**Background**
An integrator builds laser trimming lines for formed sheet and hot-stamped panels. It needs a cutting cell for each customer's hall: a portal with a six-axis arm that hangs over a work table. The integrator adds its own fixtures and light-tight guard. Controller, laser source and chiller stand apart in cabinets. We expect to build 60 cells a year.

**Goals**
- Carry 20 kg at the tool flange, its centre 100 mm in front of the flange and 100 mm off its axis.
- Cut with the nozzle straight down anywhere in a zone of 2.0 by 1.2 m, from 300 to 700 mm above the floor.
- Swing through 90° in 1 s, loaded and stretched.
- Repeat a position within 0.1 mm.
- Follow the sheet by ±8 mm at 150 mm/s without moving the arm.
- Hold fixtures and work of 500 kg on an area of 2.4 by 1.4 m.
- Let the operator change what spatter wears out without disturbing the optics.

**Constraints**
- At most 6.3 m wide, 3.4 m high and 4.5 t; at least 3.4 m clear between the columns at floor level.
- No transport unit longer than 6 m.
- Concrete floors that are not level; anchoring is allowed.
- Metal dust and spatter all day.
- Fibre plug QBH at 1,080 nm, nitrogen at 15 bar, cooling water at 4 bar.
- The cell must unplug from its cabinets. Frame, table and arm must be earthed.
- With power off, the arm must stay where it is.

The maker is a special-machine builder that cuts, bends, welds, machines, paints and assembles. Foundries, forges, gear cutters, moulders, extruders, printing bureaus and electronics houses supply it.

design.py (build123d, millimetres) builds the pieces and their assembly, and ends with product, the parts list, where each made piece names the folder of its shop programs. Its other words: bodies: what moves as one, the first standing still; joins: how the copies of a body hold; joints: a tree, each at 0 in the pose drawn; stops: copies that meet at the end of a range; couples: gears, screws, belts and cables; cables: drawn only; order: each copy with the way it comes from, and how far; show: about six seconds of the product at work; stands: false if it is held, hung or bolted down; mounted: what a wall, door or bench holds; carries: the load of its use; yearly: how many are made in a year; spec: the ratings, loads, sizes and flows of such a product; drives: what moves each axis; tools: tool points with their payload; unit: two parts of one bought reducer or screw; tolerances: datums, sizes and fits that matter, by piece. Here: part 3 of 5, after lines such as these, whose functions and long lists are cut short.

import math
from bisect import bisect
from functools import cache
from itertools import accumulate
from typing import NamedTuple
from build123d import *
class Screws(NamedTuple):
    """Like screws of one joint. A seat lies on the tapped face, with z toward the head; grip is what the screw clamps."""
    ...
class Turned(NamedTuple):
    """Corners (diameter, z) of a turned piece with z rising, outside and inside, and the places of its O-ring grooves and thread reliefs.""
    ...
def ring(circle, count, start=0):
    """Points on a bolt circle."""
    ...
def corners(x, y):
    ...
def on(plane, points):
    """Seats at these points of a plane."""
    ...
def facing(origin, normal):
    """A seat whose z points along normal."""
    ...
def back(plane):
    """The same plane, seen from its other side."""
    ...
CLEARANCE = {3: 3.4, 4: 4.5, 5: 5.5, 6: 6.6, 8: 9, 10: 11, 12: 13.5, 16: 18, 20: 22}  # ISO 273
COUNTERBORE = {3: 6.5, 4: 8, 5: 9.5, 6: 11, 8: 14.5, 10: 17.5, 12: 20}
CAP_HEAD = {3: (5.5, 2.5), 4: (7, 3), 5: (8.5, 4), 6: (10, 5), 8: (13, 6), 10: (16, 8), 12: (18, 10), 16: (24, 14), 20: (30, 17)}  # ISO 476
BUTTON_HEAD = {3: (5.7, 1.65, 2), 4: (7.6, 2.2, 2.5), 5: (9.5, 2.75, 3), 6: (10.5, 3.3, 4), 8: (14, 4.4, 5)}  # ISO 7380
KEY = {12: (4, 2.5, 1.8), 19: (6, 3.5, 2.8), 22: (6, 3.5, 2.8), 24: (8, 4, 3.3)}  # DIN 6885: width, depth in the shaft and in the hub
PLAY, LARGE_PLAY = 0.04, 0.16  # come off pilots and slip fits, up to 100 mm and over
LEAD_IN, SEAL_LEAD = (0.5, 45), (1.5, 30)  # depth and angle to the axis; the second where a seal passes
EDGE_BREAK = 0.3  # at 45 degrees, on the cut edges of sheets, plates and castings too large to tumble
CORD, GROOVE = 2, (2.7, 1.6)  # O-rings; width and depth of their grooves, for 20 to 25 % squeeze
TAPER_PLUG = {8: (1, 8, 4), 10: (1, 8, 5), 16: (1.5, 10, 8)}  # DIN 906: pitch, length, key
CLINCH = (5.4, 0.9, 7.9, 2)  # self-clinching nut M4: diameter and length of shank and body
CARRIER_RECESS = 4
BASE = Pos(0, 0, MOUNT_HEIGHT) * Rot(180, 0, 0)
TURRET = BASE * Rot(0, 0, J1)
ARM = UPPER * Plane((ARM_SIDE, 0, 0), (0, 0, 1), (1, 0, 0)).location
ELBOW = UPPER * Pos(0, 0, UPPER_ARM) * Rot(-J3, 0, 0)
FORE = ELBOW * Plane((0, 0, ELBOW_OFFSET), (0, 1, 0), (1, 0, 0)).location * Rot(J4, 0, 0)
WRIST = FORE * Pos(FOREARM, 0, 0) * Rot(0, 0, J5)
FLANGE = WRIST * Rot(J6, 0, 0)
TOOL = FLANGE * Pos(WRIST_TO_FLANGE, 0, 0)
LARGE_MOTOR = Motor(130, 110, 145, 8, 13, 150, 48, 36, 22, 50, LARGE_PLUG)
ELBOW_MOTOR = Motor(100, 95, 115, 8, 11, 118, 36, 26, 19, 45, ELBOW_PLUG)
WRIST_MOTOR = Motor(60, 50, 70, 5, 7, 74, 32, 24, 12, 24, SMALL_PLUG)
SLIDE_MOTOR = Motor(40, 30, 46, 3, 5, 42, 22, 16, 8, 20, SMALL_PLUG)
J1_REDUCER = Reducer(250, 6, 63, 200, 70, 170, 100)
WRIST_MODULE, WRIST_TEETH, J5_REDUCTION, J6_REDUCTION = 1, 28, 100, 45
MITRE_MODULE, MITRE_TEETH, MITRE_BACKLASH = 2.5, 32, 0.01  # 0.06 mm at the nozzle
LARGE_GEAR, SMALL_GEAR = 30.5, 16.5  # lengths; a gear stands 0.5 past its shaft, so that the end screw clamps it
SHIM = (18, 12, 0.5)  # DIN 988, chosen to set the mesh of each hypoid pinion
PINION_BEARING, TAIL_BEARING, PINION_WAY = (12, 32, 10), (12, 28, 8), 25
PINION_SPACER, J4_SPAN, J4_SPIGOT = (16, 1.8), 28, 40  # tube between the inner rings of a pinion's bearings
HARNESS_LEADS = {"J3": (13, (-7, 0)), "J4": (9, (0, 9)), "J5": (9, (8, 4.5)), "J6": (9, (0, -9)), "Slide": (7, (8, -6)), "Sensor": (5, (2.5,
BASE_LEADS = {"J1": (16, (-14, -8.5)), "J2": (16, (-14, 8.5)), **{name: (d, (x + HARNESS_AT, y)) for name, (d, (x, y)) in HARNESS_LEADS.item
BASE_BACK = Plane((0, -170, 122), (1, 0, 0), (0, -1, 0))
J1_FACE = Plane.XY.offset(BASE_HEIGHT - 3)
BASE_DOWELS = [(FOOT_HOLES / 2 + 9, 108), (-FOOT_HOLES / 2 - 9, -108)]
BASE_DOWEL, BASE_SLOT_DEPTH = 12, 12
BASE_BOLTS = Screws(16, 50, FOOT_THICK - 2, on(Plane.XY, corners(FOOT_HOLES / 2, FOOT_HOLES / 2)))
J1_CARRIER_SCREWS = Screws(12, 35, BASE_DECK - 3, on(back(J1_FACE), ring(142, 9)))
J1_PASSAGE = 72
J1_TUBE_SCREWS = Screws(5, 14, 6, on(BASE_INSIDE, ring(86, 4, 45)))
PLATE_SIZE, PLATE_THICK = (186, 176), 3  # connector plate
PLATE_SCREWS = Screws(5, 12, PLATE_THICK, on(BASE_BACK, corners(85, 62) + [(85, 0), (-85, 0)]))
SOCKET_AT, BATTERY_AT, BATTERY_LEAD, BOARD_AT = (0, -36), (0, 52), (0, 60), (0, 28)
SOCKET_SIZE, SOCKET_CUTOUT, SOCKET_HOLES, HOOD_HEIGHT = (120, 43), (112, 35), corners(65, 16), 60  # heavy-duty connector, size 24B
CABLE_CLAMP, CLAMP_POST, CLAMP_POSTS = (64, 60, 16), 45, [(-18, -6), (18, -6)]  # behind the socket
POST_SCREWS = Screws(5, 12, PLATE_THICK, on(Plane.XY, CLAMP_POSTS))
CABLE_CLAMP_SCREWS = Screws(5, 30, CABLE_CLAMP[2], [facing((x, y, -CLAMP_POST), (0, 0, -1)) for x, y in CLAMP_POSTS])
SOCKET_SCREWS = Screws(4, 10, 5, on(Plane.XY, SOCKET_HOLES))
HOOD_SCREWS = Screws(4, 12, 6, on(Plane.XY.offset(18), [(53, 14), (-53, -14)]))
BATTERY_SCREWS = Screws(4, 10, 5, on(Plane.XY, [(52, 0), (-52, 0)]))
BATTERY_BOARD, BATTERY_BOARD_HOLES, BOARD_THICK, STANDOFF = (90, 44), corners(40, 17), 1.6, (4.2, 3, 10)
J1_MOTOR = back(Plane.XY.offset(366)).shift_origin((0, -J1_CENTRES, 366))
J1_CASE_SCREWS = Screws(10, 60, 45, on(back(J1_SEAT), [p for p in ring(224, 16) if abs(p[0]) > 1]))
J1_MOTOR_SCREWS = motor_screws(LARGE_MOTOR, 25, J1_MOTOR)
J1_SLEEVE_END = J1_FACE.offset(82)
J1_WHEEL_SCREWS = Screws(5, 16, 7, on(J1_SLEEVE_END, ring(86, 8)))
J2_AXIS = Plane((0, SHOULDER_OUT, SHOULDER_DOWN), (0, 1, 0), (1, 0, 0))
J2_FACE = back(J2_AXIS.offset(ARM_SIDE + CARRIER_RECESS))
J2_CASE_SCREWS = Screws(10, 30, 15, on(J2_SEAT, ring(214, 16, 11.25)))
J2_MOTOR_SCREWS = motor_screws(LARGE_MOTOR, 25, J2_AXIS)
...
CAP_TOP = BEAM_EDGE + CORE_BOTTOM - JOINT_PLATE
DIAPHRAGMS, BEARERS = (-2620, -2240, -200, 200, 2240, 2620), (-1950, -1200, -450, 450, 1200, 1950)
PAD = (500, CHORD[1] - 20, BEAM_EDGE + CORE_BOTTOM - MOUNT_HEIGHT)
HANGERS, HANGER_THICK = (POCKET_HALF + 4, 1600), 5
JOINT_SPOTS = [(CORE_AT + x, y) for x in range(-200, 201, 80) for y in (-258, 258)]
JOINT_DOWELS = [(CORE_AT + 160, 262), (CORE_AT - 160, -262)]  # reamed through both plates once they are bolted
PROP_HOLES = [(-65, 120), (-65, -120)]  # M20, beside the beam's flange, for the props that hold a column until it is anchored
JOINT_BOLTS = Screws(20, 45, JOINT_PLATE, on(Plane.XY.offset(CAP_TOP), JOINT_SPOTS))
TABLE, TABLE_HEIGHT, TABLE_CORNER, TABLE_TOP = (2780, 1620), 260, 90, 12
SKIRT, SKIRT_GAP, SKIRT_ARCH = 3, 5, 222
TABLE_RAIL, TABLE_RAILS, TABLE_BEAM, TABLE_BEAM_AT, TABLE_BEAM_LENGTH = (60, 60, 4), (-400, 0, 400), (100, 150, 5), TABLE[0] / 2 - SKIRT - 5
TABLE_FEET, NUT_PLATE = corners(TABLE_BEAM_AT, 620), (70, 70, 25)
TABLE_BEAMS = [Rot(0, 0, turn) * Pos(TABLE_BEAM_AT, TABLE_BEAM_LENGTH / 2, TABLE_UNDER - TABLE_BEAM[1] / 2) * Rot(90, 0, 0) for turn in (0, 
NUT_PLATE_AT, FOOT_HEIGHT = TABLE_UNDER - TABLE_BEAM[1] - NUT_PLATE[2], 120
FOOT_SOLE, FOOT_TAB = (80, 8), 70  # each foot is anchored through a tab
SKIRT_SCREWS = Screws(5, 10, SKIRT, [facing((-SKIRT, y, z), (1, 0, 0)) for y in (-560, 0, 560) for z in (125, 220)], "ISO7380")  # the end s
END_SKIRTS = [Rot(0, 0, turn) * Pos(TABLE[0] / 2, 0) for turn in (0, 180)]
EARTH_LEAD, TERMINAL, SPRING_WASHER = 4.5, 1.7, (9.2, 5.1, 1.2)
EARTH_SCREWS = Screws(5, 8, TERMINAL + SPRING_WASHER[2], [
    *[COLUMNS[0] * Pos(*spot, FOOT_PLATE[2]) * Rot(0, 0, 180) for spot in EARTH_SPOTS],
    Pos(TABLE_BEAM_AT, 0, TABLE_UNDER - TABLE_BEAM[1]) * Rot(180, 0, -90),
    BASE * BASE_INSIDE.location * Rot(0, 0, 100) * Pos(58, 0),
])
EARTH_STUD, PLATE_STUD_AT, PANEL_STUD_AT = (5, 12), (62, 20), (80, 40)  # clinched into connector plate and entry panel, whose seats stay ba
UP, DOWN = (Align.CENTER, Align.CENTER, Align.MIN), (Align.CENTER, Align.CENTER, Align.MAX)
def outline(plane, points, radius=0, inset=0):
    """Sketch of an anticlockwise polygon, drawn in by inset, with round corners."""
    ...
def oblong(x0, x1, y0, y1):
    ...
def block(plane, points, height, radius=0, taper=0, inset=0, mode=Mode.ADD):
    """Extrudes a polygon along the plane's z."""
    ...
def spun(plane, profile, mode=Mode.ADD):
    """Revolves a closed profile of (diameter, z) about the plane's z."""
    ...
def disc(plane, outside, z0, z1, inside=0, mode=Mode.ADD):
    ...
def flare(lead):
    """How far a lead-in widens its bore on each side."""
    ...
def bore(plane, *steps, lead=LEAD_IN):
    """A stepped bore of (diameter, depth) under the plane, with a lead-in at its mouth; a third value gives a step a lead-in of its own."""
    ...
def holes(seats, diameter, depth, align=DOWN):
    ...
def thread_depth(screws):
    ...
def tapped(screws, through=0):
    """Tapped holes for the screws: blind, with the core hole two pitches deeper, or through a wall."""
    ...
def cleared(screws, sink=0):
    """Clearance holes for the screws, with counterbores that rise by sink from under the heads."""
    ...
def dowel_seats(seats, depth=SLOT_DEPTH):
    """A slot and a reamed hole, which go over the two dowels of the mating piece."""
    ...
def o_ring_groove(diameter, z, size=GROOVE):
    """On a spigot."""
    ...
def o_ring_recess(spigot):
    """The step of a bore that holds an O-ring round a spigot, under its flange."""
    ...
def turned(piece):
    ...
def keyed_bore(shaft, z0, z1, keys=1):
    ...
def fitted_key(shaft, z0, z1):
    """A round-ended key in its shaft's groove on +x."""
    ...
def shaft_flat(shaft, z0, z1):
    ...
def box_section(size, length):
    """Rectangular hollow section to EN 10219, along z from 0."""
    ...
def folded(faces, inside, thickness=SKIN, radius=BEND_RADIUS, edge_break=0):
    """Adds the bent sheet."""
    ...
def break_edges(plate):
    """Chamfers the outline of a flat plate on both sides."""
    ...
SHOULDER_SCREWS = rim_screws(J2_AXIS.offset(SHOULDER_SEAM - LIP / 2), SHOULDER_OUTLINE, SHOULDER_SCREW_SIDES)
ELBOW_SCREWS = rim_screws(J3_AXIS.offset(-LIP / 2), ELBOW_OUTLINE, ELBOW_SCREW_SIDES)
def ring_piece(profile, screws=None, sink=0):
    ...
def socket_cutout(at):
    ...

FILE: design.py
def make_head_body():
    with BuildPart() as head:
        block(Plane.XY.offset(HEAD_BOTTOM), corners(HEAD_SIZE / 2, HEAD_SIZE / 2), HEAD_TOP - HEAD_BOTTOM)
        bore(Plane.XY.offset(HEAD_TOP), (HEAD_PILOT, 5), (LENS_BORE, HEAD_TOP - FOCUS_LENS_AT + LENS_SEAT - LENS_EDGE, LEAD_IN), (26, HEAD_TOP - DRAWER_AT.origin.Z))
        spigot, depth = CONE_SPIGOT
        bore(CONE_AT, (spigot + 2 * CENTRING, depth + 0.1), (o_ring_recess(HEAD_RING)[0], depth + GROOVE[1]), (GAS_ROOM, DRAWER_AT.origin.Z - HEAD_BOTTOM))
        holes(CENTRING_SEATS, 3, (HEAD_SIZE - spigot) / 2)  # M3
        dowel_seats(BODY_DOWELS)
        with BuildSketch(DRAWER_AT):
            SlotOverall(*DRAWER_SLOT[:2])
        extrude(amount=-DRAWER_SLOT[2], mode=Mode.SUBTRACT)
        with BuildSketch(back(DRAWER_AT)):
            SlotOverall(*(size + 2 * flare(SEAL_LEAD) for size in DRAWER_SLOT[:2]))
        extrude(amount=SEAL_LEAD[0] + 1, taper=SEAL_LEAD[1], mode=Mode.SUBTRACT)
        cleared(HEAD_SCREWS, sink=12)
        bore(Plane(GAS_PORT), (10, 9), (9, 11), (6, 22), lead=0)  # M10 x 1
        for screws in (COLLIMATOR_SCREWS, DRAWER_SCREWS, CONE_SCREWS, SENSOR_SCREWS, SENSOR_BOARD_SCREWS):
            tapped(screws)
    return head.part


def make_collimator_block():
    with BuildPart() as housing:
        block(Plane.XY.offset(HEAD_TOP), corners(HEAD_SIZE / 2, HEAD_SIZE / 2), BLOCK_TOP - HEAD_TOP, 8)
        disc(Plane.XY, HEAD_PILOT - PLAY, HEAD_TOP - 4, HEAD_TOP)
        bore(Plane.XY.offset(BLOCK_TOP), (TUBE_GUIDE, 40), lead=SEAL_LEAD)
        bore(back(Plane.XY.offset(HEAD_TOP - 4)), (LENS_BORE, COLLIMATOR_LENS_AT + LENS_SEAT - LENS_EDGE - HEAD_TOP + 4))
        holes([FOCUS_CLAMP], 5, 18)  # M5
        with BuildSketch(GRIP_AT):
            SlotOverall(*GRIP[:2])
        extrude(amount=-GRIP[2], mode=Mode.SUBTRACT)
        tapped(FOCUS_KEY, through=FOCUS_KEY.length)
        holes(FOCUS_KEY.seats, COUNTERBORE[FOCUS_KEY.size], 7, UP)
        tapped(KEEPER_SCREWS)
        cleared(COLLIMATOR_SCREWS)
        holes([seat * Pos(0, 0, COLLIMATOR_SCREWS.grip) for seat in COLLIMATOR_SCREWS.seats], 8.5, 30, UP)
        bore(Plane(WATER_WAY), (8, 11), (7, 13), (5, 54), lead=0)  # M8 x 1
        holes(WATER_PORTS, 6, 6)  # M6
        holes(WATER_PORTS, 5, 9)
    return housing.part


def make_collimator_tube():
    with BuildPart() as tube:
        turned(COLLIMATOR_TUBE)
        for angle, width, floor in TUBE_SLOTS:
            with BuildSketch(Plane.YZ.rotated((0, 0, angle)).offset(floor)):
                with Locations((0, TUBE_SLOTS_AT)):
                    SlotCenterToCenter(2 * FOCUS_SHIFT, width, rotation=90)
            extrude(amount=TUBE_GUIDE / 2 - floor, mode=Mode.SUBTRACT)
    return tube.part


def make_ring_keeper():
    seat = Plane.XY.offset(BLOCK_TOP)
    with BuildPart() as keeper:
        block(seat, corners(HEAD_SIZE / 2, HEAD_SIZE / 2), KEEPER, 8)
        bore(back(seat), *KEEPER_BORE, lead=0)
        cleared(KEEPER_SCREWS)
    return keeper.part


def make_focus_ring():
    return ring_piece(FOCUS_RING)


def make_lens_sleeve():
    return ring_piece(LENS_SLEEVE)


def make_glass_drawer():
    """The gas presses the glass up on its ledge. The seal ring, pressed in under it, keeps it in the drawer and slides on the floor of the slot."""
    width, height, depth = DRAWER_SLOT
    front = DRAWER_AT.offset(DRAWER_GASKET[1])
    with BuildPart() as drawer:
        block(front, DRAWER_FRONT, 4, 3)
        with BuildSketch(front):
            SlotOverall(width - 0.2, height - 0.2)
        extrude(amount=-depth - DRAWER_GASKET[1])
        bore(back(Plane.XY.offset(DRAWER_AT.origin.Z - height / 2)), GLASS_SEAL_ROOM, (LENS + 0.3, GLASS_SEAL_ROOM[1] + GLASS), (25, height), lead=0)
        cleared(DRAWER_SCREWS)
    return drawer.part


def make_drawer_gasket():
    with BuildPart() as gasket:
        block(Plane.XY, DRAWER_FRONT, DRAWER_GASKET[0], 3)
        with BuildSketch():
            SlotOverall(*DRAWER_SLOT[:2])
        extrude(amount=DRAWER_GASKET[0], mode=Mode.SUBTRACT)
        cleared(DRAWER_SCREWS.within(DRAWER_AT.location))
    return gasket.part


def make_nozzle_cone():
    with BuildPart() as cone:
        turned(CONE)
        holes(CONE_SCREWS.within(CONE_AT.location).seats, CONE_SCREWS.size + 2 * CENTRING, CONE_SCREWS.grip, UP)
    return cone.part


def make_nozzle():
    return ring_piece(NOZZLE)


def make_sensor_box():
    width, length, height = SENSOR_BOX
    with BuildPart() as box:
        block(Plane.XY, corners(width / 2, length / 2), height, 4)
        block(Plane.XY, corners(width / 2 - 3, length / 2 - 9), height - 3, 4.5, mode=Mode.SUBTRACT)
        cleared(SENSOR_SCREWS.within(SENSOR_AT.location))
        holes(SENSOR_BUSHES, 8, 10)
    return box.part


# ================================================================ Bought units and standard parts
def motor_outline(motor, less=0):
    """Square with its corners cut back for the screws."""
    half, cut = motor.frame / 2 - less, (motor.circle - CAP_HEAD[motor.screw][0] - 3 - 2 * less) / math.sqrt(2)
    return [point for turn in range(0, 360, 90) for point in (Vector(half, cut - half).rotate(Axis.Z, turn), Vector(cut - half, half).rotate(Axis.Z, turn))]


def motor_socket(motor):
    """Mouth of the keyed socket for power, brake and encoder: beside the brake on large motors, at the back of small ones."""
    if motor.frame > 60:
        return Pos(0, (motor.frame + motor.plug.outside) / 2 + 2, 8 - motor.stator - motor.brake)
    return Pos(0, 0, -motor.stator - motor.brake - motor.encoder) * Rot(180, 0, 0)


@cache
def make_stator(motor):
    with BuildPart() as stator:
        block(Plane.XY, corners(motor.frame / 2, motor.frame / 2), -motor.flange, motor.frame / 12)
        block(Plane.XY, motor_outline(motor), -motor.stator)
        disc(Plane.XY, motor.pilot - (LARGE_PLAY if motor.pilot > 100 else PLAY), 0, 6 if motor.frame > 60 else 3)
        if motor.frame > 60:
            o_ring_groove(motor.pilot, 3)
        disc(Plane.XY, motor.shaft + 4.1, -motor.stator, 6, mode=Mode.SUBTRACT)
        disc(Plane.XY, motor.frame / 2 + 1, 8 - motor.stator, -motor.flange - 4, mode=Mode.SUBTRACT)
        holes(on(Plane.XY, ring(motor.circle, 4, 45)), CLEARANCE[motor.screw], motor.flange)
    return stator.part


@cache
def make_rotor(motor):
    seat = motor.shaft_length + 0.5 - (LARGE_GEAR if motor.frame > 60 else SMALL_GEAR)
    with BuildPart() as rotor:
        turned(Turned([(motor.shaft, 0), (motor.shaft, motor.shaft_length)], chamfer=1))
        disc(Plane.XY, motor.shaft + 4, -motor.stator - motor.brake - 4, seat)
        disc(Plane.XY, motor.frame / 2, 8.1 - motor.stator, -motor.flange - 4.1)  # magnets
        disc(Plane.XY, motor.frame * 0.65, -motor.stator - 9, -motor.stator - 5)  # brake disc
        disc(Plane.XY, motor.frame / 2, -motor.stator - motor.brake - 4, -motor.stator - motor.brake - 3)  # code disc
        if motor.shaft in KEY:
            fitted_key(motor.shaft, seat + 2, motor.shaft_length - 2)
            holes([Pos(0, 0, motor.shaft_length)], 8 if motor.frame > 60 else 5, 16)
        else:
            shaft_flat(motor.shaft, motor.shaft_length - 10, motor.shaft_length)
    return rotor.part


@cache
def make_brake(motor):
    with BuildPart() as brake:
        block(Plane.XY.offset(-motor.stator), motor_outline(motor, 1), -motor.brake)
        disc(Plane.XY, motor.shaft + 5, -motor.stator - motor.brake, -motor.stator, mode=Mode.SUBTRACT)
        disc(Plane.XY, motor.frame * 0.7, -motor.stator - 9.2, -motor.stator - 4.8, mode=Mode.SUBTRACT)
        if motor.frame > 60:
            half = motor.plug.outside / 2
            block(Plane(motor_socket(motor)), oblong(-half, half, -half - 10, half), -24, 5)
            holes([motor_socket(motor)], motor.plug.thread, 8)
    return brake.part


@cache
def make_encoder(motor):
    top = -motor.stator - motor.brake
    with BuildPart() as encoder:
        spun(Plane.XY, [(0, top), (0, top - motor.encoder), (motor.frame * 0.75, top - motor.encoder), (motor.frame * 0.8, top)])
        disc(Plane.XY, motor.frame * 0.6, top - 6, top, mode=Mode.SUBTRACT)
        if motor.frame <= 60:
            holes([motor_socket(motor)], motor.plug.thread, 8)
    return encoder.part


@cache
def make_motor_plug(size):
    nut = size.length // 2
    with BuildPart() as plug:
        spun(Plane.XY, [(0, -7), (size.thread, -7), (size.thread, 0), (size.outside, 0), (size.outside, nut), (size.outside - 4, nut + 2), (size.outside - 6, size.length), (0, size.length)])
    return plug.part


def race(reducer, gap):
    """The line between carrier and case: two main bearings, and the pin ring between them."""
    d, end = reducer.carrier + 2 * gap - LARGE_PLAY, reducer.length
    return [(d, reducer.front if gap else 0), (d, 28 + gap), (d - 12, 28 + gap), (d - 12, end - 14 - gap), (d, end - 14 - gap), (d, end)]


def make_reducer_case(reducer, screws):
    with BuildPart() as case:
        spun(Plane.XY, [(reducer.outside, reducer.front), (reducer.outside, reducer.seat), (reducer.body - LARGE_PLAY, reducer.seat), (reducer.body - LARGE_PLAY, reducer.length), *race(reducer, 0.05)[::-1]])
        o_ring_groove(reducer.body, reducer.seat + 3.5)
        cleared(screws, sink=20)
    return case.part


def make_reducer_carrier(reducer, screws, passage=0):
    with BuildPart() as carrier:
        spun(Plane.XY, [(passage, 0), *race(reducer, 0), (reducer.bore + 0.06, reducer.length), (reducer.bore + 0.06, 10), (passage, 10)])
        disc(Plane.XY, reducer.bore + 8.1, 19.95, 30.05, mode=Mode.SUBTRACT)
        holes(screws.seats, screws.size, thread_depth(screws))
    return carrier.part


def make_j1_reducer_input():
    end = J1_SLEEVE_END.origin.Z - J1_FACE.origin.Z
    with BuildPart() as sleeve:
        disc(Plane.XY, J1_REDUCER.bore - PLAY, 11, end, J1_PASSAGE)
        disc(Plane.XY, J1_REDUCER.bore + 8, 20, 30, J1_PASSAGE)
        holes(J1_WHEEL_SCREWS.within(J1_FACE.location).seats, J1_WHEEL_SCREWS.size, thread_depth(J1_WHEEL_SCREWS))
    return sleeve.part


def make_reducer_input(reducer, motor, flange):
    """Input gear, keyed on the shaft of a motor whose flange is so far from the carrier's face."""
    tip = flange - motor.shaft_length
    with BuildPart() as gear:
        disc(Plane.XY, reducer.bore - PLAY, 11, tip + LARGE_GEAR - 0.5)
        disc(Plane.XY, reducer.bore + 8, 20, 30)
        keyed_bore(motor.shaft, tip - 1, tip + LARGE_GEAR)
        bore(Plane.XY.offset(tip + LARGE_GEAR - 0.5), (motor.shaft, 3), lead=SEAL_LEAD)
    return gear.part


def roller_race(bearing, gap):
    d, width = (bearing[3] + bearing[4]) / 2 + 2 * gap, bearing[2]
    return [(d - 3, 0), (d - 3, width / 2 - 3), (d + 3, width / 2), (d - 3, width / 2 + 3), (d - 3, width)]


@cache
def make_roller_outer_ring(bearing):
    with BuildPart() as outer:
        spun(Plane.XY, [(bearing[1] - LARGE_PLAY, 0), (bearing[1] - LARGE_PLAY, bearing[2]), *roller_race(bearing, 0.04)[::-1]])
        cleared(Screws(5, 0, bearing[2] - 5.5, on(Plane.XY, ring(bearing[4], bearing[5], 180 / bearing[5]))), sink=6)
    return outer.part


@cache
def make_roller_inner_ring(bearing):
    with BuildPart() as inner:
        spun(Plane.XY, [(bearing[0], bearing[2]), (bearing[0], 0), *roller_race(bearing, 0)])
        holes(on(Plane.XY, ring(bearing[3], bearing[5], 180 / bearing[5])), CLEARANCE[5], bearing[2], UP)
    return inner.part


def ball_race(inside, outside, width, gap):
    """The inner ring's shoulders and groove."""
    d = inside + 0.32 * (outside - inside) + 2 * gap
    return [(d, 8 * gap), (d, 0.3 * width), (d - 1.6, 0.5 * width), (d, 0.7 * width), (d, width - 8 * gap)]


@cache
def make_ball_outer_ring(inside, outside, width):
    """With its balls or rollers and their cage."""
    shield = outside - 4
    with BuildPart() as outer:
        spun(Plane.XY, [(shield, 0.4), (shield, 0), (outside, 0), (outside, width), (shield, width), (shield, width - 0.4), *ball_race(inside, outside, width, 0.05)[::-1]])
    return outer.part


@cache
def make_ball_inner_ring(inside, outside, width):
    with BuildPart() as inner:
        spun(Plane.XY, [(inside, width), (inside, 0), *ball_race(inside, outside, width, 0)])
    return inner.part


def make_coupling():
    with BuildPart() as coupling:
        disc(Plane.XY, COUPLING[0], 0, COUPLING[2], COUPLING[1])
        holes(COUPLING_SEATS, 4, COUPLING[0] / 2)
    return coupling.part


def make_ball_screw():
    with BuildPart() as screw:
        spun(Plane.XY, [(0, -60), (12, -60), (12, THRUST_FROM), (8, THRUST_FROM), (8, 82), (0, 82)])
        shaft_flat(8, 74, 82)
    return screw.part


@cache
def make_headless(size, length, key):
    """Set screws and taper plugs."""
    with BuildPart() as screw:
        spun(Plane.XY, [(0, -length), (size - 1, -length), (size, 0.5 - length), (size, 0), (0, 0)])
        with BuildSketch():
            RegularPolygon(key / 2, 6, major_radius=False)
        extrude(amount=-min(key, length / 2), mode=Mode.SUBTRACT)
    return screw.part


def make_taper_plug(size):
    return make_headless(size, *TAPER_PLUG[size][1:])


def make_j4_ring_gear():
    face = J4_GEAR_FACE.origin.X - J4_PINION_Y - 9.3
    with BuildPart() as gear:
        spun(Plane.XY, [(56, -6), (80 - PLAY, -6), (80 - PLAY, 0), (112, 0), (112, 1), (132, 1), (132, face), (107, face), (107, 10), (56, 10)])
        holes(on(Plane.XY, ring(J4_BEARING[3], J4_BEARING[5], 18)), CLEARANCE[5], 10, UP)
    return gear.part


def make_j5_ring_gear():
    face = PAN_FACE - WRIST_SHAFTS[0][1] - 7.5
    with BuildPart() as gear:
        spun(Plane.XY, [(WRIST_BEARING[0], 0), (80, 0), (80, 1), (108, 1), (108, face), (78, face), (78, 4), (WRIST_BEARING[0], 4)])
        cleared(J5_GEAR_SCREWS.within(PAN_JOINT.location))
    return gear.part


def make_j6_ring_gear():
    top, face, end = CROSS_BEARINGS[0], WRIST_SHAFTS[1][1] - 7.5, CROSS_ENDS[0] - 0.5
    with BuildPart() as gear:
        spun(Plane.XY, [(0, end), (36, end), (36, face - 10), (108, face - 10), (108, face), (56, face), (44, face + 6), (44, top - 4), (32, top - 1), (32, top), (0, top)])
        keyed_bore(CROSS_SEAT, end, top, keys=2)
    return gear.part


@cache
def make_hypoid_pinion(span, reach, head):
    """Its gear sits from z = 8 on; the front bearing ends at -span."""
    width, depth, _ = KEY[12]
    with BuildPart() as pinion:
        spun(Plane.XY, [(0, -reach), (head - 2, -reach), (head, 17 - reach), (14, 19 - reach), (14, -span - 3), (SHIM[0], -span - 3), (SHIM[0], -span - SHIM[2]), (12, -span - SHIM[2]), (12, 24), (0, 24)])
        with BuildSketch(Plane.YZ.offset(6 - depth)):
            with Locations((0, 16)):
                SlotOverall(10, width, rotation=90)
        extrude(amount=depth, mode=Mode.SUBTRACT)
        holes([Pos(0, 0, 24)], 5, 16)
    return pinion.part


def mitre_teeth(hub):
    """Straight mitre gear with its apex at the origin; hub closes the blank's profile from the back cone round to the front."""
    radius, m = MITRE_MODULE * MITRE_TEETH / 2, MITRE_MODULE
    inner, root = 1 - 12 / (radius * math.sqrt(2)), 1.25 * m / math.sqrt(2)
    back_cone, pressure, flank = radius * math.sqrt(2), math.radians(20), []
    for height in (-1.3 * m, -0.8 * m, -0.4 * m, 0, 0.5 * m, m):
        r = back_cone + height
        roll = math.acos(back_cone * math.cos(pressure) / r)
        half = (math.pi * m - MITRE_BACKLASH) / (4 * back_cone) + math.tan(pressure) - pressure - math.tan(roll) + roll
        flank.append((r * math.sin(half), r * math.cos(half) - back_cone))
    section = flank + [(-x, y) for x, y in reversed(flank)]
    spun(Plane.XY, [(2 * inner * (radius - root), inner * (radius + root)), (2 * (radius - root), radius + root), *hub])
    ends = [outline(Plane((k * radius, 0, k * radius), (0, -1, 0), (1, 0, 1)), [(k * x, k * y) for x, y in section]) for k in (inner + 0.005, 0.995)]
    tooth = loft(ends, ruled=True, mode=Mode.PRIVATE)
    with PolarLocations(0, MITRE_TEETH):
        add(tooth)


def make_driving_mitre_gear():
    with BuildPart() as gear:
        mitre_teeth([(66, 47), (42, 47), (42, 52), (32, 55), (32, -CROSS_TOP), (0, -CROSS_TOP), (0, 37), (52, 37)])
        keyed_bore(CROSS_SEAT, 37, -CROSS_TOP, keys=2)
    return gear.part


def make_hollow_mitre_gear():
    end = J6_SHOULDER.origin.X - 2
    with BuildPart() as gear:
        mitre_teeth([(75, 44), (75, end), (55, end), (55, 35.5)])
        holes(FLANGE_SCREWS.within(Plane.YZ.location).seats, FLANGE_SCREWS.size, thread_depth(FLANGE_SCREWS))
    return gear.part


@cache
def make_lip_seal(shaft, outside, width):
    with BuildPart() as seal:
        spun(Plane.XY, [(shaft + 2, 0), (outside, 0), (outside, width), (outside - 3, width), (outside - 3, 2), (shaft + 5, 2), (shaft + 4, width - 1), (shaft - 0.2, width - 2)])
    return seal.part


@cache
def make_o_ring(inside):
    with BuildPart() as seal:
        Torus((inside + CORD) / 2, CORD / 2)
    return seal.part


@cache
def make_grommet(hole, inside, panel, lip):
    rim, catch = hole + 4, hole + 2 * lip
    with BuildPart() as grommet:
        spun(Plane.XY, [(inside, -panel - lip), (catch, -panel - lip), (catch, -panel), (hole, -panel), (hole, 0), (rim, 0), (rim, 2), (inside, 2)])
    return grommet.part


def make_adapter_grommet():  # grips the tool's leads, so that the wrist draws them out of their coil without pulling at their plugs
    length, collar, height = EXIT_GROMMET
    with BuildPart() as grommet:
        disc(Plane.XY, EXIT_HOLE + GROMMET_NIP, -length, 0)
        disc(Plane.XY, collar, 0, height)
        chamfer(grommet.edges().sort_by(Axis.Z)[0], 1)
        for name, y in TOOL_LANES.items():
            holes([Pos(0, y, height)], HARNESS_LEADS[name][0] - GROMMET_NIP, length + height)
    return grommet.part


def make_cable_clamp():
    """In the connector plate's coordinates; drawn shut on its leads."""
    width, height, thick = CABLE_CLAMP
    top = CLAMP_POSTS[0][1] + 8
    with BuildPart() as clamp:
        block(Plane.XY.offset(-CLAMP_POST), oblong(-width / 2, width / 2, top - height, top), -thick, 4)
        for diameter, (x, y) in BASE_LEADS.values():
            holes([Pos(SOCKET_AT[0] + x, SOCKET_AT[1] - y, -CLAMP_POST)], diameter, thick)
        cleared(CABLE_CLAMP_SCREWS)
    return clamp.part


def make_clinch_nut():
    shank, depth, body, height = CLINCH
    return make_round((4, -depth), (shank, -depth), (shank, 0), (body, 0), (body, height), (4, height))


def make_clinch_stud(size, length):
    return make_round((0, 0), (size, 0), (size, length - 0.6), (size - 1.2, length), (0, length))


def make_stud_buffer():
    (diameter, height), (stud, length, *_) = J2_BUFFER, J2_BUFFER_STUDS
    return make_round((0, -length), (stud, -length), (stud, 0), (diameter, 0), (diameter, height - 2), (diameter - 4, height), (0, height))


def make_ring_terminal():
    with BuildPart() as terminal:
        disc(Plane.XY, 9.5, 0, TERMINAL)
        block(Plane.XY, oblong(0, 11, -2, 2), TERMINAL)
        disc(Plane.YZ.shift_origin((0, 0, 2.8)), 5.5, 10.25, 18.25, 3.8)
        Hole(5.3 / 2)
    return terminal.part


def make_push_in_fitting(tube, stud, across, height, orifice):
    hexagon = make_hexagon(across, 4, stud)
    with BuildPart() as fitting:
        add(hexagon)
        spun(Plane.XY, [(0, 4), (across - 0.2, 4), (across - 0.2, height - 2.5), (tube + 4, height - 2.5), (tube + 4, height), (0, height)])
        bore(Plane.XY.offset(height), (tube, 17), (orifice, height + stud[1]), lead=0)
    return fitting.part


def make_wear_sleeve(journal, width):
    """Hard track for a seal's lip on an aluminium journal."""
    return make_round((journal - 0.1, 0), (journal + 0.1, 0), (journal + 0.5, 1), (journal + 0.5, width), (journal - 0.1, width))


def make_levelling_foot():
    with BuildPart() as foot:
        spun(Plane.XY, [(0, 0), (FOOT_SOLE[0], 0), FOOT_SOLE, (40, 24), (20, 24), (20, FOOT_HEIGHT), (0, FOOT_HEIGHT)])
        block(Plane.XY, oblong(0, FOOT_TAB + 20, -20, 20), FOOT_SOLE[1], 8)
        holes([Pos(FOOT_TAB, 0)], CLEARANCE[12], FOOT_SOLE[1], UP)
        with BuildSketch(Plane.XY.offset(24)):
            RegularPolygon(15, 6, major_radius=False)
        extrude(amount=16)
    return foot.part


@cache
def make_screw(standard, size, length):
    with BuildPart() as screw:
        if standard == "ISO7380":
            head, height, key = BUTTON_HEAD[size]
            crown = [(head, 0), (head, 0.15 * height), (0.85 * head, 0.55 * height), (0.5 * head, height)]
        else:
            (head, key), height = CAP_HEAD[size], size
            crown = [(head, 0), (head, height)]
        spun(Plane.XY, [(0, -length), (size, -length), (size, 0), *crown, (0, height)])
        with BuildSketch(Plane.XY.offset(height)):
            RegularPolygon(key / 2, 6, major_radius=False)
        extrude(amount=-0.55 * height, mode=Mode.SUBTRACT)
    return screw.part


@cache
def make_washer(outside, inside, thickness):
    with BuildPart() as washer:
        disc(Plane.XY, outside, 0, thickness, inside)
    return washer.part


@cache
def make_dowel(diameter, length):
    with BuildPart() as dowel:
        Cylinder(diameter / 2, length, align=UP)
        chamfer(dowel.edges().filter_by(GeomType.CIRCLE), diameter / 10)
    return dowel.part


@cache
def make_key(shaft, length):
    """Its middle lies at z = 0."""
    with BuildPart() as key:
        fitted_key(shaft, -length / 2, length / 2)
    return key.part


def make_cross_key():
    """Its square end lies at z = 0, flush with the shaft's."""
    with BuildPart() as key:
        fitted_key(CROSS_SEAT, -CROSS_KEY, CROSS_KEY)
        split(bisect_by=Plane.XY, keep=Keep.BOTTOM)
    return key.part


@cache
def make_hexagon(across, height, male=(0, 0), female=(0, 0)):
    """Nuts, anchors and fittings: a hexagon on z = 0, a stud (diameter, length) below, a hole from the top."""
    with BuildPart() as piece:
        with BuildSketch():
            RegularPolygon(across / 2, 6, major_radius=False)
        extrude(amount=height)
        if male[0]:
            Cylinder(male[0] / 2, male[1], align=DOWN)
        if female[0]:
            holes([Pos(0, 0, height)], *female)
    return piece.part


@cache
def make_round(*profile):
    """A bought round part, by its closed profile."""
    with BuildPart() as piece:
        spun(Plane.XY, profile)
    return piece.part


@cache
def make_lens():
    with BuildPart() as lens:
        with BuildSketch(Plane.XZ):
            with BuildLine():
                Polyline((0, LENS_EDGE + 1.3), (0, 0), (LENS / 2 - 0.05, 0), (LENS / 2 - 0.05, LENS_EDGE), (12.8, LENS_EDGE))
                TangentArc((0, LENS_EDGE + 1.3), (12.8, LENS_EDGE), tangent=(1, 0))
            make_face()
        revolve()
    return lens.part


@cache
def make_socket():
    x, y = (size / 2 for size in SOCKET_SIZE)
    with BuildPart() as socket:
        block(Plane.XY, corners(x + 10, y), 5, 4)
        block(Plane.XY, corners(x, y), 18, 4)
        block(Plane.XY, corners(x - 6, 17), -12, 2)
        block(Plane.XY.offset(8), corners(x - 14, 14), 10, 2, mode=Mode.SUBTRACT)
        cleared(SOCKET_SCREWS)
        holes(HOOD_SCREWS.seats, HOOD_SCREWS.size, thread_depth(HOOD_SCREWS))
    return socket.part


@cache
def make_hood():
    x, y = (size / 2 for size in SOCKET_SIZE)
    with BuildPart() as plug:
        block(Plane.XY.offset(18), corners(x, y), HOOD_HEIGHT, 4)
        block(Plane.XY.offset(9), corners(x - 14.1, 13.9), 9, 2)
        cleared(HOOD_SCREWS, sink=HOOD_HEIGHT)
    return plug.part


def make_battery_box():
    with BuildPart() as box:
        block(Plane.XY, corners(58, 20), 5, 4)
        block(Plane.XY, corners(46, 20), 24, 4)
        cleared(BATTERY_SCREWS)
        holes([Pos(0, BATTERY_LEAD[1] - BATTERY_AT[1])], 18, 3, UP)
    return box.part


def rail_section(gap):
    half = [(7.5 + gap, 0), (7.5 + gap, 6), (5.5 + gap, 8), (7.5 + gap, 11 - 2 * gap), (7.5 + gap, 15 + gap)]
    return half + [(-x, y) for x, y in reversed(half)]


def make_profile_rail():
    with BuildPart() as rail:
        block(RAIL_AXIS.offset(RAIL_FROM), rail_section(0), RAIL_TO - RAIL_FROM)
        cleared(RAIL_SCREWS, sink=6)
    return rail.part


def make_rail_block():
    with BuildPart() as runner:
        block(RAIL_AXIS.offset(CARRIAGE_AT - 30.7), oblong(-17, 17, 4.3, RAIL_HEIGHT), 61.4)
        block(RAIL_AXIS.offset(RAIL_FROM), rail_section(0.04), RAIL_TO - RAIL_FROM, mode=Mode.SUBTRACT)
        holes(CARRIAGE_SCREWS.seats, CARRIAGE_SCREWS.size, thread_depth(CARRIAGE_SCREWS))
    return runner.part


def make_ball_nut():
    with BuildPart() as nut:
        spun(Plane.XY, [(12.1, -30), (BALL_NUT - PLAY, -30), (BALL_NUT - PLAY, 0), (40, 0), (40, 10), (12.1, 10)])
        Box(30, 42, 80, mode=Mode.INTERSECT)
        cleared(NUT_SCREWS.within(NUT_FACE.location))
    return nut.part


# ================================================================ Portal
def inner_x(z):
    return INNER_FOOT + z * math.tan(math.radians(INNER_LEAN))


def crease_x(z):
    return CREASE_FOOT + z * math.tan(math.radians(CREASE_LEAN))


def inner_face(y, z):
    """Plane on the leaning inner face of a column, looking at the table."""
    lean = math.radians(INNER_LEAN)
    return Plane((inner_x(z), y, z), (0, -1, 0), (-math.cos(lean), 0, math.sin(lean)))


def keel_z(x):
    return -BELLY + (BELLY - BELLY_END) * x / (PORTAL_WIDTH / 2 + inner_x(BEAM_EDGE))


def outer_sheet(z0, z1, peak):
    """Outer face of a column with its front and back, as far as the crease."""
    y = COLUMN_DEPTH / 2
    sides = [[(0, s * y, z0), (crease_x(z0) + 2, s * y, z0), (crease_x(peak) + 2, s * y, peak), (0, s * y, z1)] for s in (-1, 1)]
    return [[(0, -y, z0), (0, y, z0), (0, y, z1), (0, -y, z1)], *sides], (CORE_AT, 0, z0)


def inner_sheet(z0, z1, notch=False):
    """Inner face of a column with its two facets, and laps that lie under the outer sheet."""
    y = COLUMN_DEPTH / 2 - SKIN

    def corner(side, z):
        return inner_x(z), side * (y - FACET_SLOPE * (crease_x(z) - inner_x(z))), z

    gap, sill = CHORD[1] / 2 + 40, BEAM_EDGE + CORE_BOTTOM - 10
    way = [(inner_x(z), s * gap, z) for s, z in ((1, z1), (1, sill), (-1, sill), (-1, z1))] if notch else []
    faces = [[corner(-1, z0), corner(1, z0), corner(1, z1), *way, corner(-1, z1)]]
    for s in (-1, 1):
        low, high = (crease_x(z0), s * y, z0), (crease_x(z1), s * y, z1)
        faces += [[corner(s, z0), low, high, corner(s, z1)], [low, (low[0] + LAP, s * y, z0), (crease_x(z1 - 20) + LAP, s * y, z1 - 20), high]]
    return faces, (CORE_AT, 0, z0)

def roof_sheet():
    y, top, ridge = COLUMN_DEPTH / 2, PORTAL_HEIGHT, crease_x(PORTAL_HEIGHT)
    nose = y - FACET_SLOPE * (ridge - inner_x(top))
    slope = [(ridge, -y, top), (0, -y, EAVES), (0, y, EAVES), (ridge, y, top)]
    return [slope, [(ridge, -y, top), (ridge, y, top), (inner_x(top), nose, top), (inner_x(top), -nose, top)]], (CORE_AT, 0, 0)


def beam_sheet():
    """Front of the beam, with half of the top and a return below."""
    low, high = (PORTAL_WIDTH / 2 + inner_x(BEAM_EDGE + z) - 1 for z in (0, BEAM_DEPTH))
    y = -BEAM_WIDTH / 2
    top = [(-high, y, BEAM_DEPTH), (high, y, BEAM_DEPTH), (high, -1, BEAM_DEPTH), (-high, -1, BEAM_DEPTH)]
    under = [(-low, y, 0), (low, y, 0), (low, y + SKIN_RETURN, 0), (-low, y + SKIN_RETURN, 0)]
    return [[under[0], under[1], top[1], top[0]], top, under], (0, 0, BEAM_DEPTH / 2)


def belly_sheet(hand):
    """Half of the fish belly, with the pocket for the arm's base open to the front. hand: 1 right, -1 left."""
    end = PORTAL_WIDTH / 2 + inner_x(BEAM_EDGE) - 4

    def keel(x, side):
        return hand * x, side * (BEAM_WIDTH / 2 - 1 + BELLY_LEAN * keel_z(x)), keel_z(x)

    def eaves(x, side):
        return hand * x, side * (BEAM_WIDTH / 2 - 1 - BELLY_LEAN), -1

    pocket = [(hand * x, POCKET_BACK, keel_z(x)) for x in (1, POCKET_HALF)]
    bottom = [keel(POCKET_HALF, -1), keel(end, -1), keel(end, 1), keel(1, 1), *pocket]
    sides = [[keel(start, s), keel(end, s), eaves(end, s), eaves(start, s)] for start, s in ((POCKET_HALF, -1), (1, 1))]
    return [bottom, *sides], (hand * 500, 0, 0)


def hanger_sheet(x):
    """Bulkhead that fills the belly at x and carries it on a flange."""
    y, lift = BEAM_WIDTH / 2 - 9, SKIN * math.hypot(1, keel_z(1) - keel_z(0))
    heel, toe = ([(at, s * (y + BELLY_LEAN * keel_z(x)), keel_z(at) + lift) for s in (-1, 1)] for at in (x, x + 50))
    shoulder = [(y, -2), (CHORD[1] / 2 - 10, -2), (CHORD[1] / 2 - 10, CORE_BOTTOM)]
    return [[*heel, *toe[::-1]], [*heel, *[(x, *p) for p in shoulder], *[(x, -w, z) for w, z in shoulder[::-1]]]], (x + 25, 0, 0), HANGER_THICK, BEND_RADIUS


def end_skirt_sheet():
    y, top = TABLE[1] / 2 - TABLE_CORNER, TABLE_HEIGHT - 1
    wings = [[(0, s * y, SKIRT_GAP), (-TABLE_CORNER, s * TABLE[1] / 2, SKIRT_GAP), (-TABLE_CORNER, s * TABLE[1] / 2, top), (0, s * y, top)] for s in (-1, 1)]
    return [[(0, -y, SKIRT_GAP), (0, y, SKIRT_GAP), (0, y, top), (0, -y, top)], *wings], (-500, 0, 0), SKIRT, 4


OUTER_SKIN = outer_sheet(PLINTH + SEAM / 2, EAVES - 2.2, PORTAL_HEIGHT - 2.7)
INNER_SKIN = inner_sheet(PLINTH + SEAM / 2, PORTAL_HEIGHT - 2.5, notch=True)
OUTER_PLINTH = outer_sheet(FOOT_PLATE[2] + 1, PLINTH - SEAM / 2, PLINTH - SEAM / 2)
INNER_PLINTH = inner_sheet(FOOT_PLATE[2] + 1, PLINTH - SEAM / 2)
OUTER_SCREWS = Screws(5, 8, SKIN, [facing((-SKIN, s * SKIN_RAIL_Y, z), (1, 0, 0)) for s in (1, -1) for z in SKIN_ROWS], "ISO7380")
INNER_SCREWS = Screws(5, 8, SKIN, [inner_face(s * SKIN_RAIL_Y, z).offset(-SKIN).location for s in (1, -1) for z in SKIN_ROWS[2:]], "ISO7380")
LAP_SCREWS = Screws(4, 6, SKIN, [facing((crease_x(z) + 22, s * (COLUMN_DEPTH / 2 - SKIN), z), (0, s, 0)) for s in (1, -1) for z in LAP_ROWS], "ISO7380")
ENTRY_FACE = inner_face(*ENTRY_AT)
ENTRY_SCREWS = Screws(4, 8, PLATE_THICK, on(ENTRY_FACE, corners(ENTRY[0] / 2 - 60, ENTRY[1] / 2 - 10)), "ISO7380")
BEAM_SCREWS = Screws(5, 8, SKIN, [facing((x, -BEAM_WIDTH / 2 + 30, z), (0, 0, way)) for z, way in ((SKIN, -1), (BEAM_DEPTH - SKIN, 1)) for x in BEARERS], "ISO7380")
BELLY_SCREWS = Screws(5, 8, SKIN, [facing((x + 30, y, keel_z(x + 30)), (keel_z(1) - keel_z(0), 0, -1)) * Pos(0, 0, -SKIN) for x in HANGERS for y in (-160, 160)], "ISO7380")
CORE_LENGTH = CAP_TOP - JOINT_PLATE - FOOT_PLATE[2]
OUTER_RAILS = [Pos(-SKIN - SKIN_RAIL[0] / 2, s * SKIN_RAIL_Y, FOOT_PLATE[2]) for s in (1, -1)]
INNER_RAILS = [Pos(inner_x(FOOT_PLATE[2]) + (SKIN + SKIN_RAIL[0] / 2) / math.cos(math.radians(INNER_LEAN)), s * SKIN_RAIL_Y, FOOT_PLATE[2]) * Rot(0, INNER_LEAN, 0) for s in (1, -1)]
INNER_RAIL_LENGTH = CORE_LENGTH / math.cos(math.radians(INNER_LEAN))


def make_foot_plate():
    with BuildPart() as plate:
        block(Plane.XY, corners(FOOT_PLATE[0] / 2, FOOT_PLATE[1] / 2), FOOT_PLATE[2], 10)
        break_edges(plate)
        holes(on(Plane.XY, [(x - FOOT_PLATE_AT, y) for x, y in ANCHORS]), 28, FOOT_PLATE[2], UP)
        holes([Pos(CORE_AT - FOOT_PLATE_AT, 0)], 300, FOOT_PLATE[2], UP)  # grout hole and vent
        holes(on(Plane.XY, [(x - FOOT_PLATE_AT, y) for x, y in JACKS]), JOINT_BOLTS.size, FOOT_PLATE[2], UP)
        tapped(EARTH_SCREWS.within(COLUMNS[0] * Pos(FOOT_PLATE_AT, 0)))
    return plate.part


def make_column_core():
    with BuildPart() as core:
        box_section((*CORE, CORE_WALL), CORE_LENGTH)
    return core.part


def make_gusset():
    reach, height, thickness = GUSSET
    with BuildPart() as gusset:
        block(Plane.XY, [(15, 0), (reach, 0), (reach, 20), (20, height), (0, height), (0, 15)], thickness)
    return gusset.part


def make_cap_plate():
    top = Plane.XY.offset(JOINT_PLATE)
    with BuildPart() as plate:
        block(Plane.XY, oblong(CAP_FROM, CAP_TO, -CAP_WIDTH / 2, CAP_WIDTH / 2), JOINT_PLATE, 4)
        holes(on(top, JOINT_SPOTS), JOINT_BOLTS.size, JOINT_PLATE)
        holes(on(top, JOINT_DOWELS), 16, JOINT_PLATE)
        holes(on(top, [(CORE_AT, 0)]), 300, JOINT_PLATE)
        holes(on(top, PROP_HOLES), CLEARANCE[20], JOINT_PLATE)
    return plate.part


def make_outer_rail():
    with BuildPart() as rail:
        box_section(SKIN_RAIL, CORE_LENGTH)
        tapped(OUTER_SCREWS.within(OUTER_RAILS[0]), through=6)
    return rail.part


def make_inner_rail():
    with BuildPart() as rail:
        with BuildSketch(Plane.XY.offset(-10)):
            RectangleRounded(*SKIN_RAIL[:2], 2 * SKIN_RAIL[2])
            offset(amount=-SKIN_RAIL[2], mode=Mode.SUBTRACT)
        extrude(amount=INNER_RAIL_LENGTH + 20)
        level = Plane.XY.rotated((0, -INNER_LEAN, 0))
        split(bisect_by=level, keep=Keep.TOP)
        split(bisect_by=level.offset(CORE_LENGTH), keep=Keep.BOTTOM)
        tapped(INNER_SCREWS.within(INNER_RAILS[0]), through=6)
    return rail.part


def skin(sheet, screws, laps=None):
    """A bent sheet with holes for the nuts of laps, and for screws: those are a size up, for the scatter of the welded frame."""
    with BuildPart() as piece:
        folded(*sheet, edge_break=EDGE_BREAK)
        for group in screws:
            cleared(group._replace(size=group.size + 1))
        if laps:
            holes(laps.seats, CLINCH[0], SKIN)
    return piece.part


def make_outer_skin():
    return skin(OUTER_SKIN, [OUTER_SCREWS, LAP_SCREWS])


def make_inner_skin():
    return skin(INNER_SKIN, [INNER_SCREWS], LAP_SCREWS)


def make_outer_plinth():
    return skin(OUTER_PLINTH, [OUTER_SCREWS, LAP_SCREWS])


def make_inner_plinth():
    return skin(INNER_PLINTH, [], LAP_SCREWS)


def make_entry_plinth():
    plain = make_inner_plinth()
    with BuildPart() as plinth:
        add(plain)
        block(ENTRY_FACE, corners(ENTRY[0] / 2 - 50, ENTRY[1] / 2 - 25), -SKIN, 10, mode=Mode.SUBTRACT)
        holes(ENTRY_SCREWS.seats, CLINCH[0], SKIN)
    return plinth.part


def make_entry_panel():
    with BuildPart() as panel:
        block(Plane.XY, corners(ENTRY[0] / 2, ENTRY[1] / 2), PLATE_THICK, 4)
        break_edges(panel)
        socket_cutout((0, 0))
        holes([Pos(*EARTH_EXIT)], 12, PLATE_THICK, UP)
        holes([Pos(*PANEL_STUD_AT)], EARTH_STUD[0], PLATE_THICK, UP)
        cleared(ENTRY_SCREWS.within(ENTRY_FACE.location))
    return panel.part


def make_column_roof():
    return skin(roof_sheet(), [])


def make_beam_flange():
    with BuildPart() as plate:
        block(Plane.XY, oblong(CORE_AT - BEAM_FLANGE / 2, CORE_AT + BEAM_FLANGE / 2 + 15, -JOINT_WIDTH / 2, JOINT_WIDTH / 2), JOINT_PLATE, 4)
        holes(on(Plane.XY, JOINT_SPOTS), CLEARANCE[JOINT_BOLTS.size], JOINT_PLATE, UP)
        holes(on(Plane.XY, JOINT_DOWELS), 16, JOINT_PLATE, UP)
    return plate.part


def make_beam_chord():
    with BuildPart() as chord:
        Box(*CHORD, align=UP)
    return chord.part


def make_beam_web():
    with BuildPart() as web:
        Box(*WEB, align=UP)
        holes(on(Plane.XY, LIFTING_HOLES), LIFTING_HOLE, WEB[2], UP)
    return web.part


def make_diaphragm():
    y, z, snipe = WEB_Y - WEB[2] / 2, WEB[1] / 2, 25
    with BuildPart() as diaphragm:
        block(Plane.XY, corners(y, z), WEB[2])
        chamfer(diaphragm.edges().filter_by(Axis.Z), snipe)
        Hole(80)
    return diaphragm.part


def make_robot_pad():
    """In the coordinates of the arm's base: the mounting face is z = 0."""
    with BuildPart() as pad:
        Box(*PAD, align=DOWN)
        break_edges(pad)
        tapped(BASE_BOLTS)
        holes(on(Plane.XY, BASE_DOWELS), BASE_DOWEL, PAD[2])
    return pad.part


def bearer_screws(size):
    return BEAM_SCREWS._replace(seats=[facing((0, size[1] / 2, BEARER_LENGTH / 2 + s * (BEAM_WIDTH / 2 - 30)), (0, 1, 0)) for s in (-1, 1)])


def make_top_bearer():
    with BuildPart() as tube:
        box_section(TOP_BEARER, BEARER_LENGTH)
        tapped(bearer_screws(TOP_BEARER), through=6)
    return tube.part


def make_low_bearer():
    with BuildPart() as bar:
        Box(*LOW_BEARER, BEARER_LENGTH, align=UP)
        tapped(bearer_screws(LOW_BEARER))
    return bar.part


def make_beam_skin():
    return skin(beam_sheet(), [BEAM_SCREWS])


def make_right_belly():
    return skin(belly_sheet(1), [BELLY_SCREWS])


def make_left_belly():
    right = make_right_belly()
    with BuildPart() as belly:
        mirror(right, Plane.YZ)
    return belly.part


def hanger(x):
    with BuildPart() as piece:
        folded(*hanger_sheet(x))
        tapped(BELLY_SCREWS, through=HANGER_THICK)
    return piece.part


def make_deep_hanger():
    return hanger(HANGERS[0])


def make_shallow_hanger():
    return hanger(HANGERS[1])


# ================================================================ Table
def make_table_top():
    """Lies inside the skirts."""
    x, y, cut = TABLE[0] / 2, TABLE[1] / 2, TABLE_CORNER
    with BuildPart() as top:
        block(Plane.XY, [(x - cut, -y), (x, cut - y), (x, y - cut), (x - cut, y), (cut - x, y), (-x, y - cut), (-x, cut - y), (cut - x, -y)], TABLE_TOP, 6, inset=SKIRT + 0.1)
        break_edges(top)
    return top.part


def make_end_skirt():
    return skin(end_skirt_sheet(), [SKIRT_SCREWS])


def make_side_skirt():
    x, top = TABLE[0] / 2 - TABLE_CORNER - 2.5, TABLE_HEIGHT - 1
    with BuildPart() as skirt:
        block(Plane.XY, [(-x, SKIRT_GAP), (0, SKIRT_ARCH), (x, SKIRT_GAP), (x, top), (-x, top)], SKIRT)
        break_edges(skirt)
    return skirt.part


def make_table_rail():
    with BuildPart() as rail:
        box_section(TABLE_RAIL, 2 * TABLE_BEAM_AT - TABLE_BEAM[0])
    return rail.part


def make_table_beam():
    with BuildPart() as beam:
        box_section(TABLE_BEAM, TABLE_BEAM_LENGTH)
        holes([facing((0, -TABLE_BEAM[1] / 2, TABLE_BEAM_LENGTH / 2 + y), (0, -1, 0)) for _, y in TABLE_FEET[1:3]], 22, 7)
        tapped(EARTH_SCREWS.within(TABLE_BEAMS[0]), through=7)
        tapped(SKIRT_SCREWS.within(END_SKIRTS[0].inverse() * TABLE_BEAMS[0]), through=7)
    return beam.part


def make_nut_plate():
    with BuildPart() as plate:
        block(Plane.XY, corners(NUT_PLATE[0] / 2, NUT_PLATE[1] / 2), NUT_PLATE[2], 4)
        Hole(10)  # M20
    return plate.part


# ================================================================ Where the units lie
J1_UNIT, J2_UNIT, J3_UNIT = TURRET * J1_FACE.location, TURRET * J2_FACE.location, ELBOW * J3_FACE.location
J2_HUB, J3_HUB = (back(plane.offset(CARRIER_RECESS)).location for plane in (Plane.XY, ARM_END))
J4_UNIT = ELBOW * J4_DRIVE.location
J5_PINION, J6_PINION = (FORE * Plane((BLOCK_AT.origin.X + GEAR_ROOM + TAIL_BEARING[2], y, z), (0, 0, 1), (-1, 0, 0)).location for y, z in WRIST_SHAFTS)
PINIONS = {"J4": (J4_UNIT, J4_SPAN), "J5": (J5_PINION, WRIST_SPAN), "J6": (J6_PINION, WRIST_SPAN)}
MOTORS = {  # motor, place of its flange, turn of its rotor
    "J1": (LARGE_MOTOR, TURRET * J1_MOTOR.location * Rot(0, 0, 180), 90),
    "J2": (LARGE_MOTOR, TURRET * J2_AXIS.location * Rot(0, 0, 180), 180),
    "J3": (ELBOW_MOTOR, ELBOW * J3_MOTOR.location, 0),
    "J4": (WRIST_MOTOR, J4_UNIT * J4_MOTOR.location, 0),
    "J5": (WRIST_MOTOR, FORE * MOTOR_PLATE_AT.location * Pos(*WRIST_MOTORS[0]), 180 / WRIST_TEETH),
    "J6": (WRIST_MOTOR, FORE * MOTOR_PLATE_AT.location * Pos(*WRIST_MOTORS[1]), 180 / WRIST_TEETH),
    "Slide": (SLIDE_MOTOR, TOOL * SLIDE_MOTOR_AT.location, 0),
}
STATOR = {axis: place for axis, (_, place, _) in MOTORS.items()}
ROTOR = {axis: place * Rot(0, 0, turn) for axis, (_, place, turn) in MOTORS.items()}
PLUGS = {axis: place * motor_socket(motor) for axis, (motor, place, _) in MOTORS.items()}
SMALL_SHAFTS = [ROTOR["J4"], ROTOR["J5"], ROTOR["J6"], J4_UNIT, J5_PINION, J6_PINION]
J4_NOSE, J4_TAIL = ELBOW * J4_AXIS.offset(J4_FRONT).location, ELBOW * back(J4_AXIS.offset(J4_REAR)).location
J6_NOSE = Plane.YZ.offset(WRIST_FRONT).location
J6_TAIL = FLANGE * J6_NOSE * Pos(0, 0, -144)
CONNECTOR_PLATE, ENTRY_PANEL = BASE * BASE_BACK.location, COLUMNS[0] * ENTRY_FACE.location
SOCKETS = [CONNECTOR_PLATE * Pos(*SOCKET_AT, PLATE_THICK), ENTRY_PANEL * Pos(0, 0, PLATE_THICK)]
BATTERY = CONNECTOR_PLATE * Pos(*BATTERY_AT, PLATE_THICK)
BOARD = CONNECTOR_PLATE * Pos(*BOARD_AT, PLATE_THICK - STANDOFF[2]) * Rot(0, 180, 0)
SPINDLE, SENSOR, NOSE = TOOL * LEAD_SCREW.location, HEAD * SENSOR_AT.location, HEAD * CONE_AT.location
GLASS_AT = DRAWER_AT.origin.Z - DRAWER_SLOT[1] / 2 + GLASS_SEAL_ROOM[1]
PORTS = [link * seat for link, (seats, _) in ((TURRET, J1_PORTS), (TURRET, J2_PORTS), (ELBOW, J3_PORTS), (ELBOW, J4_PORTS), (FORE, PAN_PORTS)) for seat in seats]
LEAD_GROMMETS = [CONNECTOR_PLATE * Pos(*BATTERY_LEAD, PLATE_THICK), ENTRY_PANEL * Pos(*EARTH_EXIT, PLATE_THICK)]
STUD_SEATS = [plate * Pos(*spot) * Rot(180, 0, 90) for plate, spot in ((CONNECTOR_PLATE, PLATE_STUD_AT), (ENTRY_PANEL, PANEL_STUD_AT))]
EARTH_SEATS = EARTH_SCREWS.seats + STUD_SEATS
GROMMETS = [ELBOW * ELBOW_ENTRY.location, ELBOW * ELBOW_EXIT.location]
CLAMPS = [*(ARM * clamp for clamp in ARM_CLAMPS), TURRET * GUIDE_FACE.location * GUIDE_CLAMP.location, ELBOW * back(ELBOW_CLAMP).location, ELBOW * ELBOW_CLAMP.location]
SLIDE_DOWELS = [(name, TOOL * seat * Pos(0, 0, -depth)) for name, seats, depth in (
    ("Tool adapter-1", EAR_DOWELS, 9), ("Slide plate-1", RAIL_DOWELS, SLIDE_THICK), ("Slide plate-1", THRUST_DOWELS, 9), ("Carriage-1", HEAD_DOWELS, 9)) for seat in seats]
HALF_TURNS = [Rot(0, 0, 0), Rot(0, 0, 180)]
GUSSETS = [Pos(CORE_AT, 0, FOOT_PLATE[2]) * Rot(0, 0, turn) * Pos(side / 2, s * GUSSET_OFFSET + GUSSET[2] / 2) * Rot(90, 0, 0) for turn, side in zip(range(0, 360, 90), 2 * CORE) for s in (-1, 1)]
CLINCH_NUTS = [(sheet, seat * Pos(0, 0, -thickness) * Rot(180, 0, 0)) for sheet, thickness, seat in [
    *[(f"Inner skin-{k}" if seat.position.Z > PLINTH else plinth, SKIN, COLUMNS[k - 1] * seat) for k, plinth in ((1, "Entry plinth-1"), (2, "Inner plinth-1")) for seat in LAP_SCREWS.seats],
    *[("Entry plinth-1", SKIN, COLUMNS[0] * seat) for seat in ENTRY_SCREWS.seats],
    *[(plate, PLATE_THICK, socket * seat) for plate, socket in zip(("Connector plate-1", "Entry panel-1"), SOCKETS) for seat in SOCKET_SCREWS.seats],
    *[("Connector plate-1", PLATE_THICK, BATTERY * seat) for seat in BATTERY_SCREWS.seats],
]]

# Cap screws are of class 12.9 and button heads of class 10.9; on the arm and the slide they and the spindle's nut are set with medium thread-locker.
SCREW_SETS = {  # the screws, and the places of the links that they are given in
    "Beam bolt": (JOINT_BOLTS, COLUMNS),
    "Outer skin screw": (OUTER_SCREWS, COLUMNS),
    "Inner skin screw": (INNER_SCREWS, COLUMNS),
    "Lap screw": (LAP_SCREWS, COLUMNS),
    "Entry panel screw": (ENTRY_SCREWS, COLUMNS[:1]),
    "Beam skin screw": (BEAM_SCREWS, [BEAM * turn for turn in HALF_TURNS]),
    "Belly screw": (BELLY_SCREWS, [BEAM * turn for turn in HALF_TURNS]),
    "Skirt screw": (SKIRT_SCREWS, END_SKIRTS),
    "Earth screw": (EARTH_SCREWS, [Location()]),
    "Base bolt": (BASE_BOLTS, [BASE]),
    "Connector plate screw": (PLATE_SCREWS, [BASE]),
    "Socket screw": (SOCKET_SCREWS, SOCKETS),
    "Hood screw": (HOOD_SCREWS, SOCKETS),
    "Post screw": (POST_SCREWS, [CONNECTOR_PLATE]),
    "Cable clamp screw": (CABLE_CLAMP_SCREWS, [CONNECTOR_PLATE]),
    "Battery screw": (BATTERY_SCREWS, [BATTERY]),
    "Battery board screw": (Screws(3, 6, BOARD_THICK, on(Plane.XY, BATTERY_BOARD_HOLES)), [BOARD]),
    "J1 carrier screw": (J1_CARRIER_SCREWS, [BASE]),
    "J1 tube screw": (J1_TUBE_SCREWS, [BASE]),
    "J1 case screw": (J1_CASE_SCREWS, [TURRET]),
    "J1 wheel screw": (J1_WHEEL_SCREWS, [TURRET]),
    "J1 pinion screw": (Screws(8, 16, 4.5, [Pos(0, 0, LARGE_MOTOR.shaft_length)], "ISO7380"), [ROTOR["J1"]]),
    "J1 motor screw": (J1_MOTOR_SCREWS, [TURRET]),
    "J2 case screw": (J2_CASE_SCREWS, [TURRET]),
    "J2 motor screw": (J2_MOTOR_SCREWS, [TURRET]),
    "Guide clamp screw": (GUIDE_CLAMP_SCREWS, [TURRET * GUIDE_FACE.location]),
    "Guide screw": (GUIDE_SCREWS, [TURRET]),
    "Shoulder cover screw": (SHOULDER_SCREWS, [TURRET]),
    "J2 carrier screw": (J2_CARRIER_SCREWS, [ARM]),
    "J3 carrier screw": (J3_CARRIER_SCREWS, [ARM]),
    "Dog screw": (DOG_SCREWS, [ELBOW]),
    "Elbow clamp screw": (ELBOW_CLAMP_SCREWS, [ELBOW]),
    "Channel screw": (CHANNEL_SCREWS, [ARM]),
    "Clamp screw": (CLAMP_SCREWS, [ARM]),
    "J3 case screw": (J3_CASE_SCREWS, [ELBOW]),
    "J3 motor screw": (J3_MOTOR_SCREWS, [ELBOW]),
    "Elbow cover screw": (ELBOW_SCREWS, [ELBOW]),
    "J4 bearing screw": (J4_BEARING_SCREWS, [ELBOW]),
    "J4 ring screw": (J4_RING_SCREWS, [ELBOW]),
    "J4 cover screw": (J4_COVER_SCREWS, [ELBOW]),
    "J4 case screw": (J4_CASE_SCREWS, [ELBOW]),
    "J4 motor screw": (J4_MOTOR_SCREWS, [J4_UNIT]),
    "Gear end screw": (Screws(5, 16, 3, [Pos(0, 0, WRIST_MOTOR.shaft_length)], "ISO7380"), SMALL_SHAFTS),
    "J4 gear screw": (J4_GEAR_SCREWS, [FORE]),
    "J5 bearing screw": (J5_BEARING_SCREWS, [FORE]),
    "Block screw": (BLOCK_SCREWS, [FORE]),
    "Retainer screw": (RETAINER_SCREWS, [FORE]),
    "Motor plate screw": (MOTOR_PLATE_SCREWS, [FORE]),
    "Wrist motor screw": (WRIST_MOTOR_SCREWS, [FORE]),
    "Pan screw": (PAN_SCREWS, [FORE]),
    "Mouth screw": (MOUTH_SCREWS, [FORE]),
    "J5 gear screw": (J5_GEAR_SCREWS, [WRIST]),
    "Cross shaft screw": (CROSS_SCREWS, [WRIST]),
    "J6 bearing screw": (J6_BEARING_SCREWS, [WRIST]),
    "J6 ring screw": (J6_RING_SCREWS, [WRIST]),
    "Flange screw": (FLANGE_SCREWS, [FLANGE]),
    "Adapter screw": (ADAPTER_SCREWS, [TOOL]),
    "Slide plate screw": (SLIDE_SCREWS, [TOOL]),
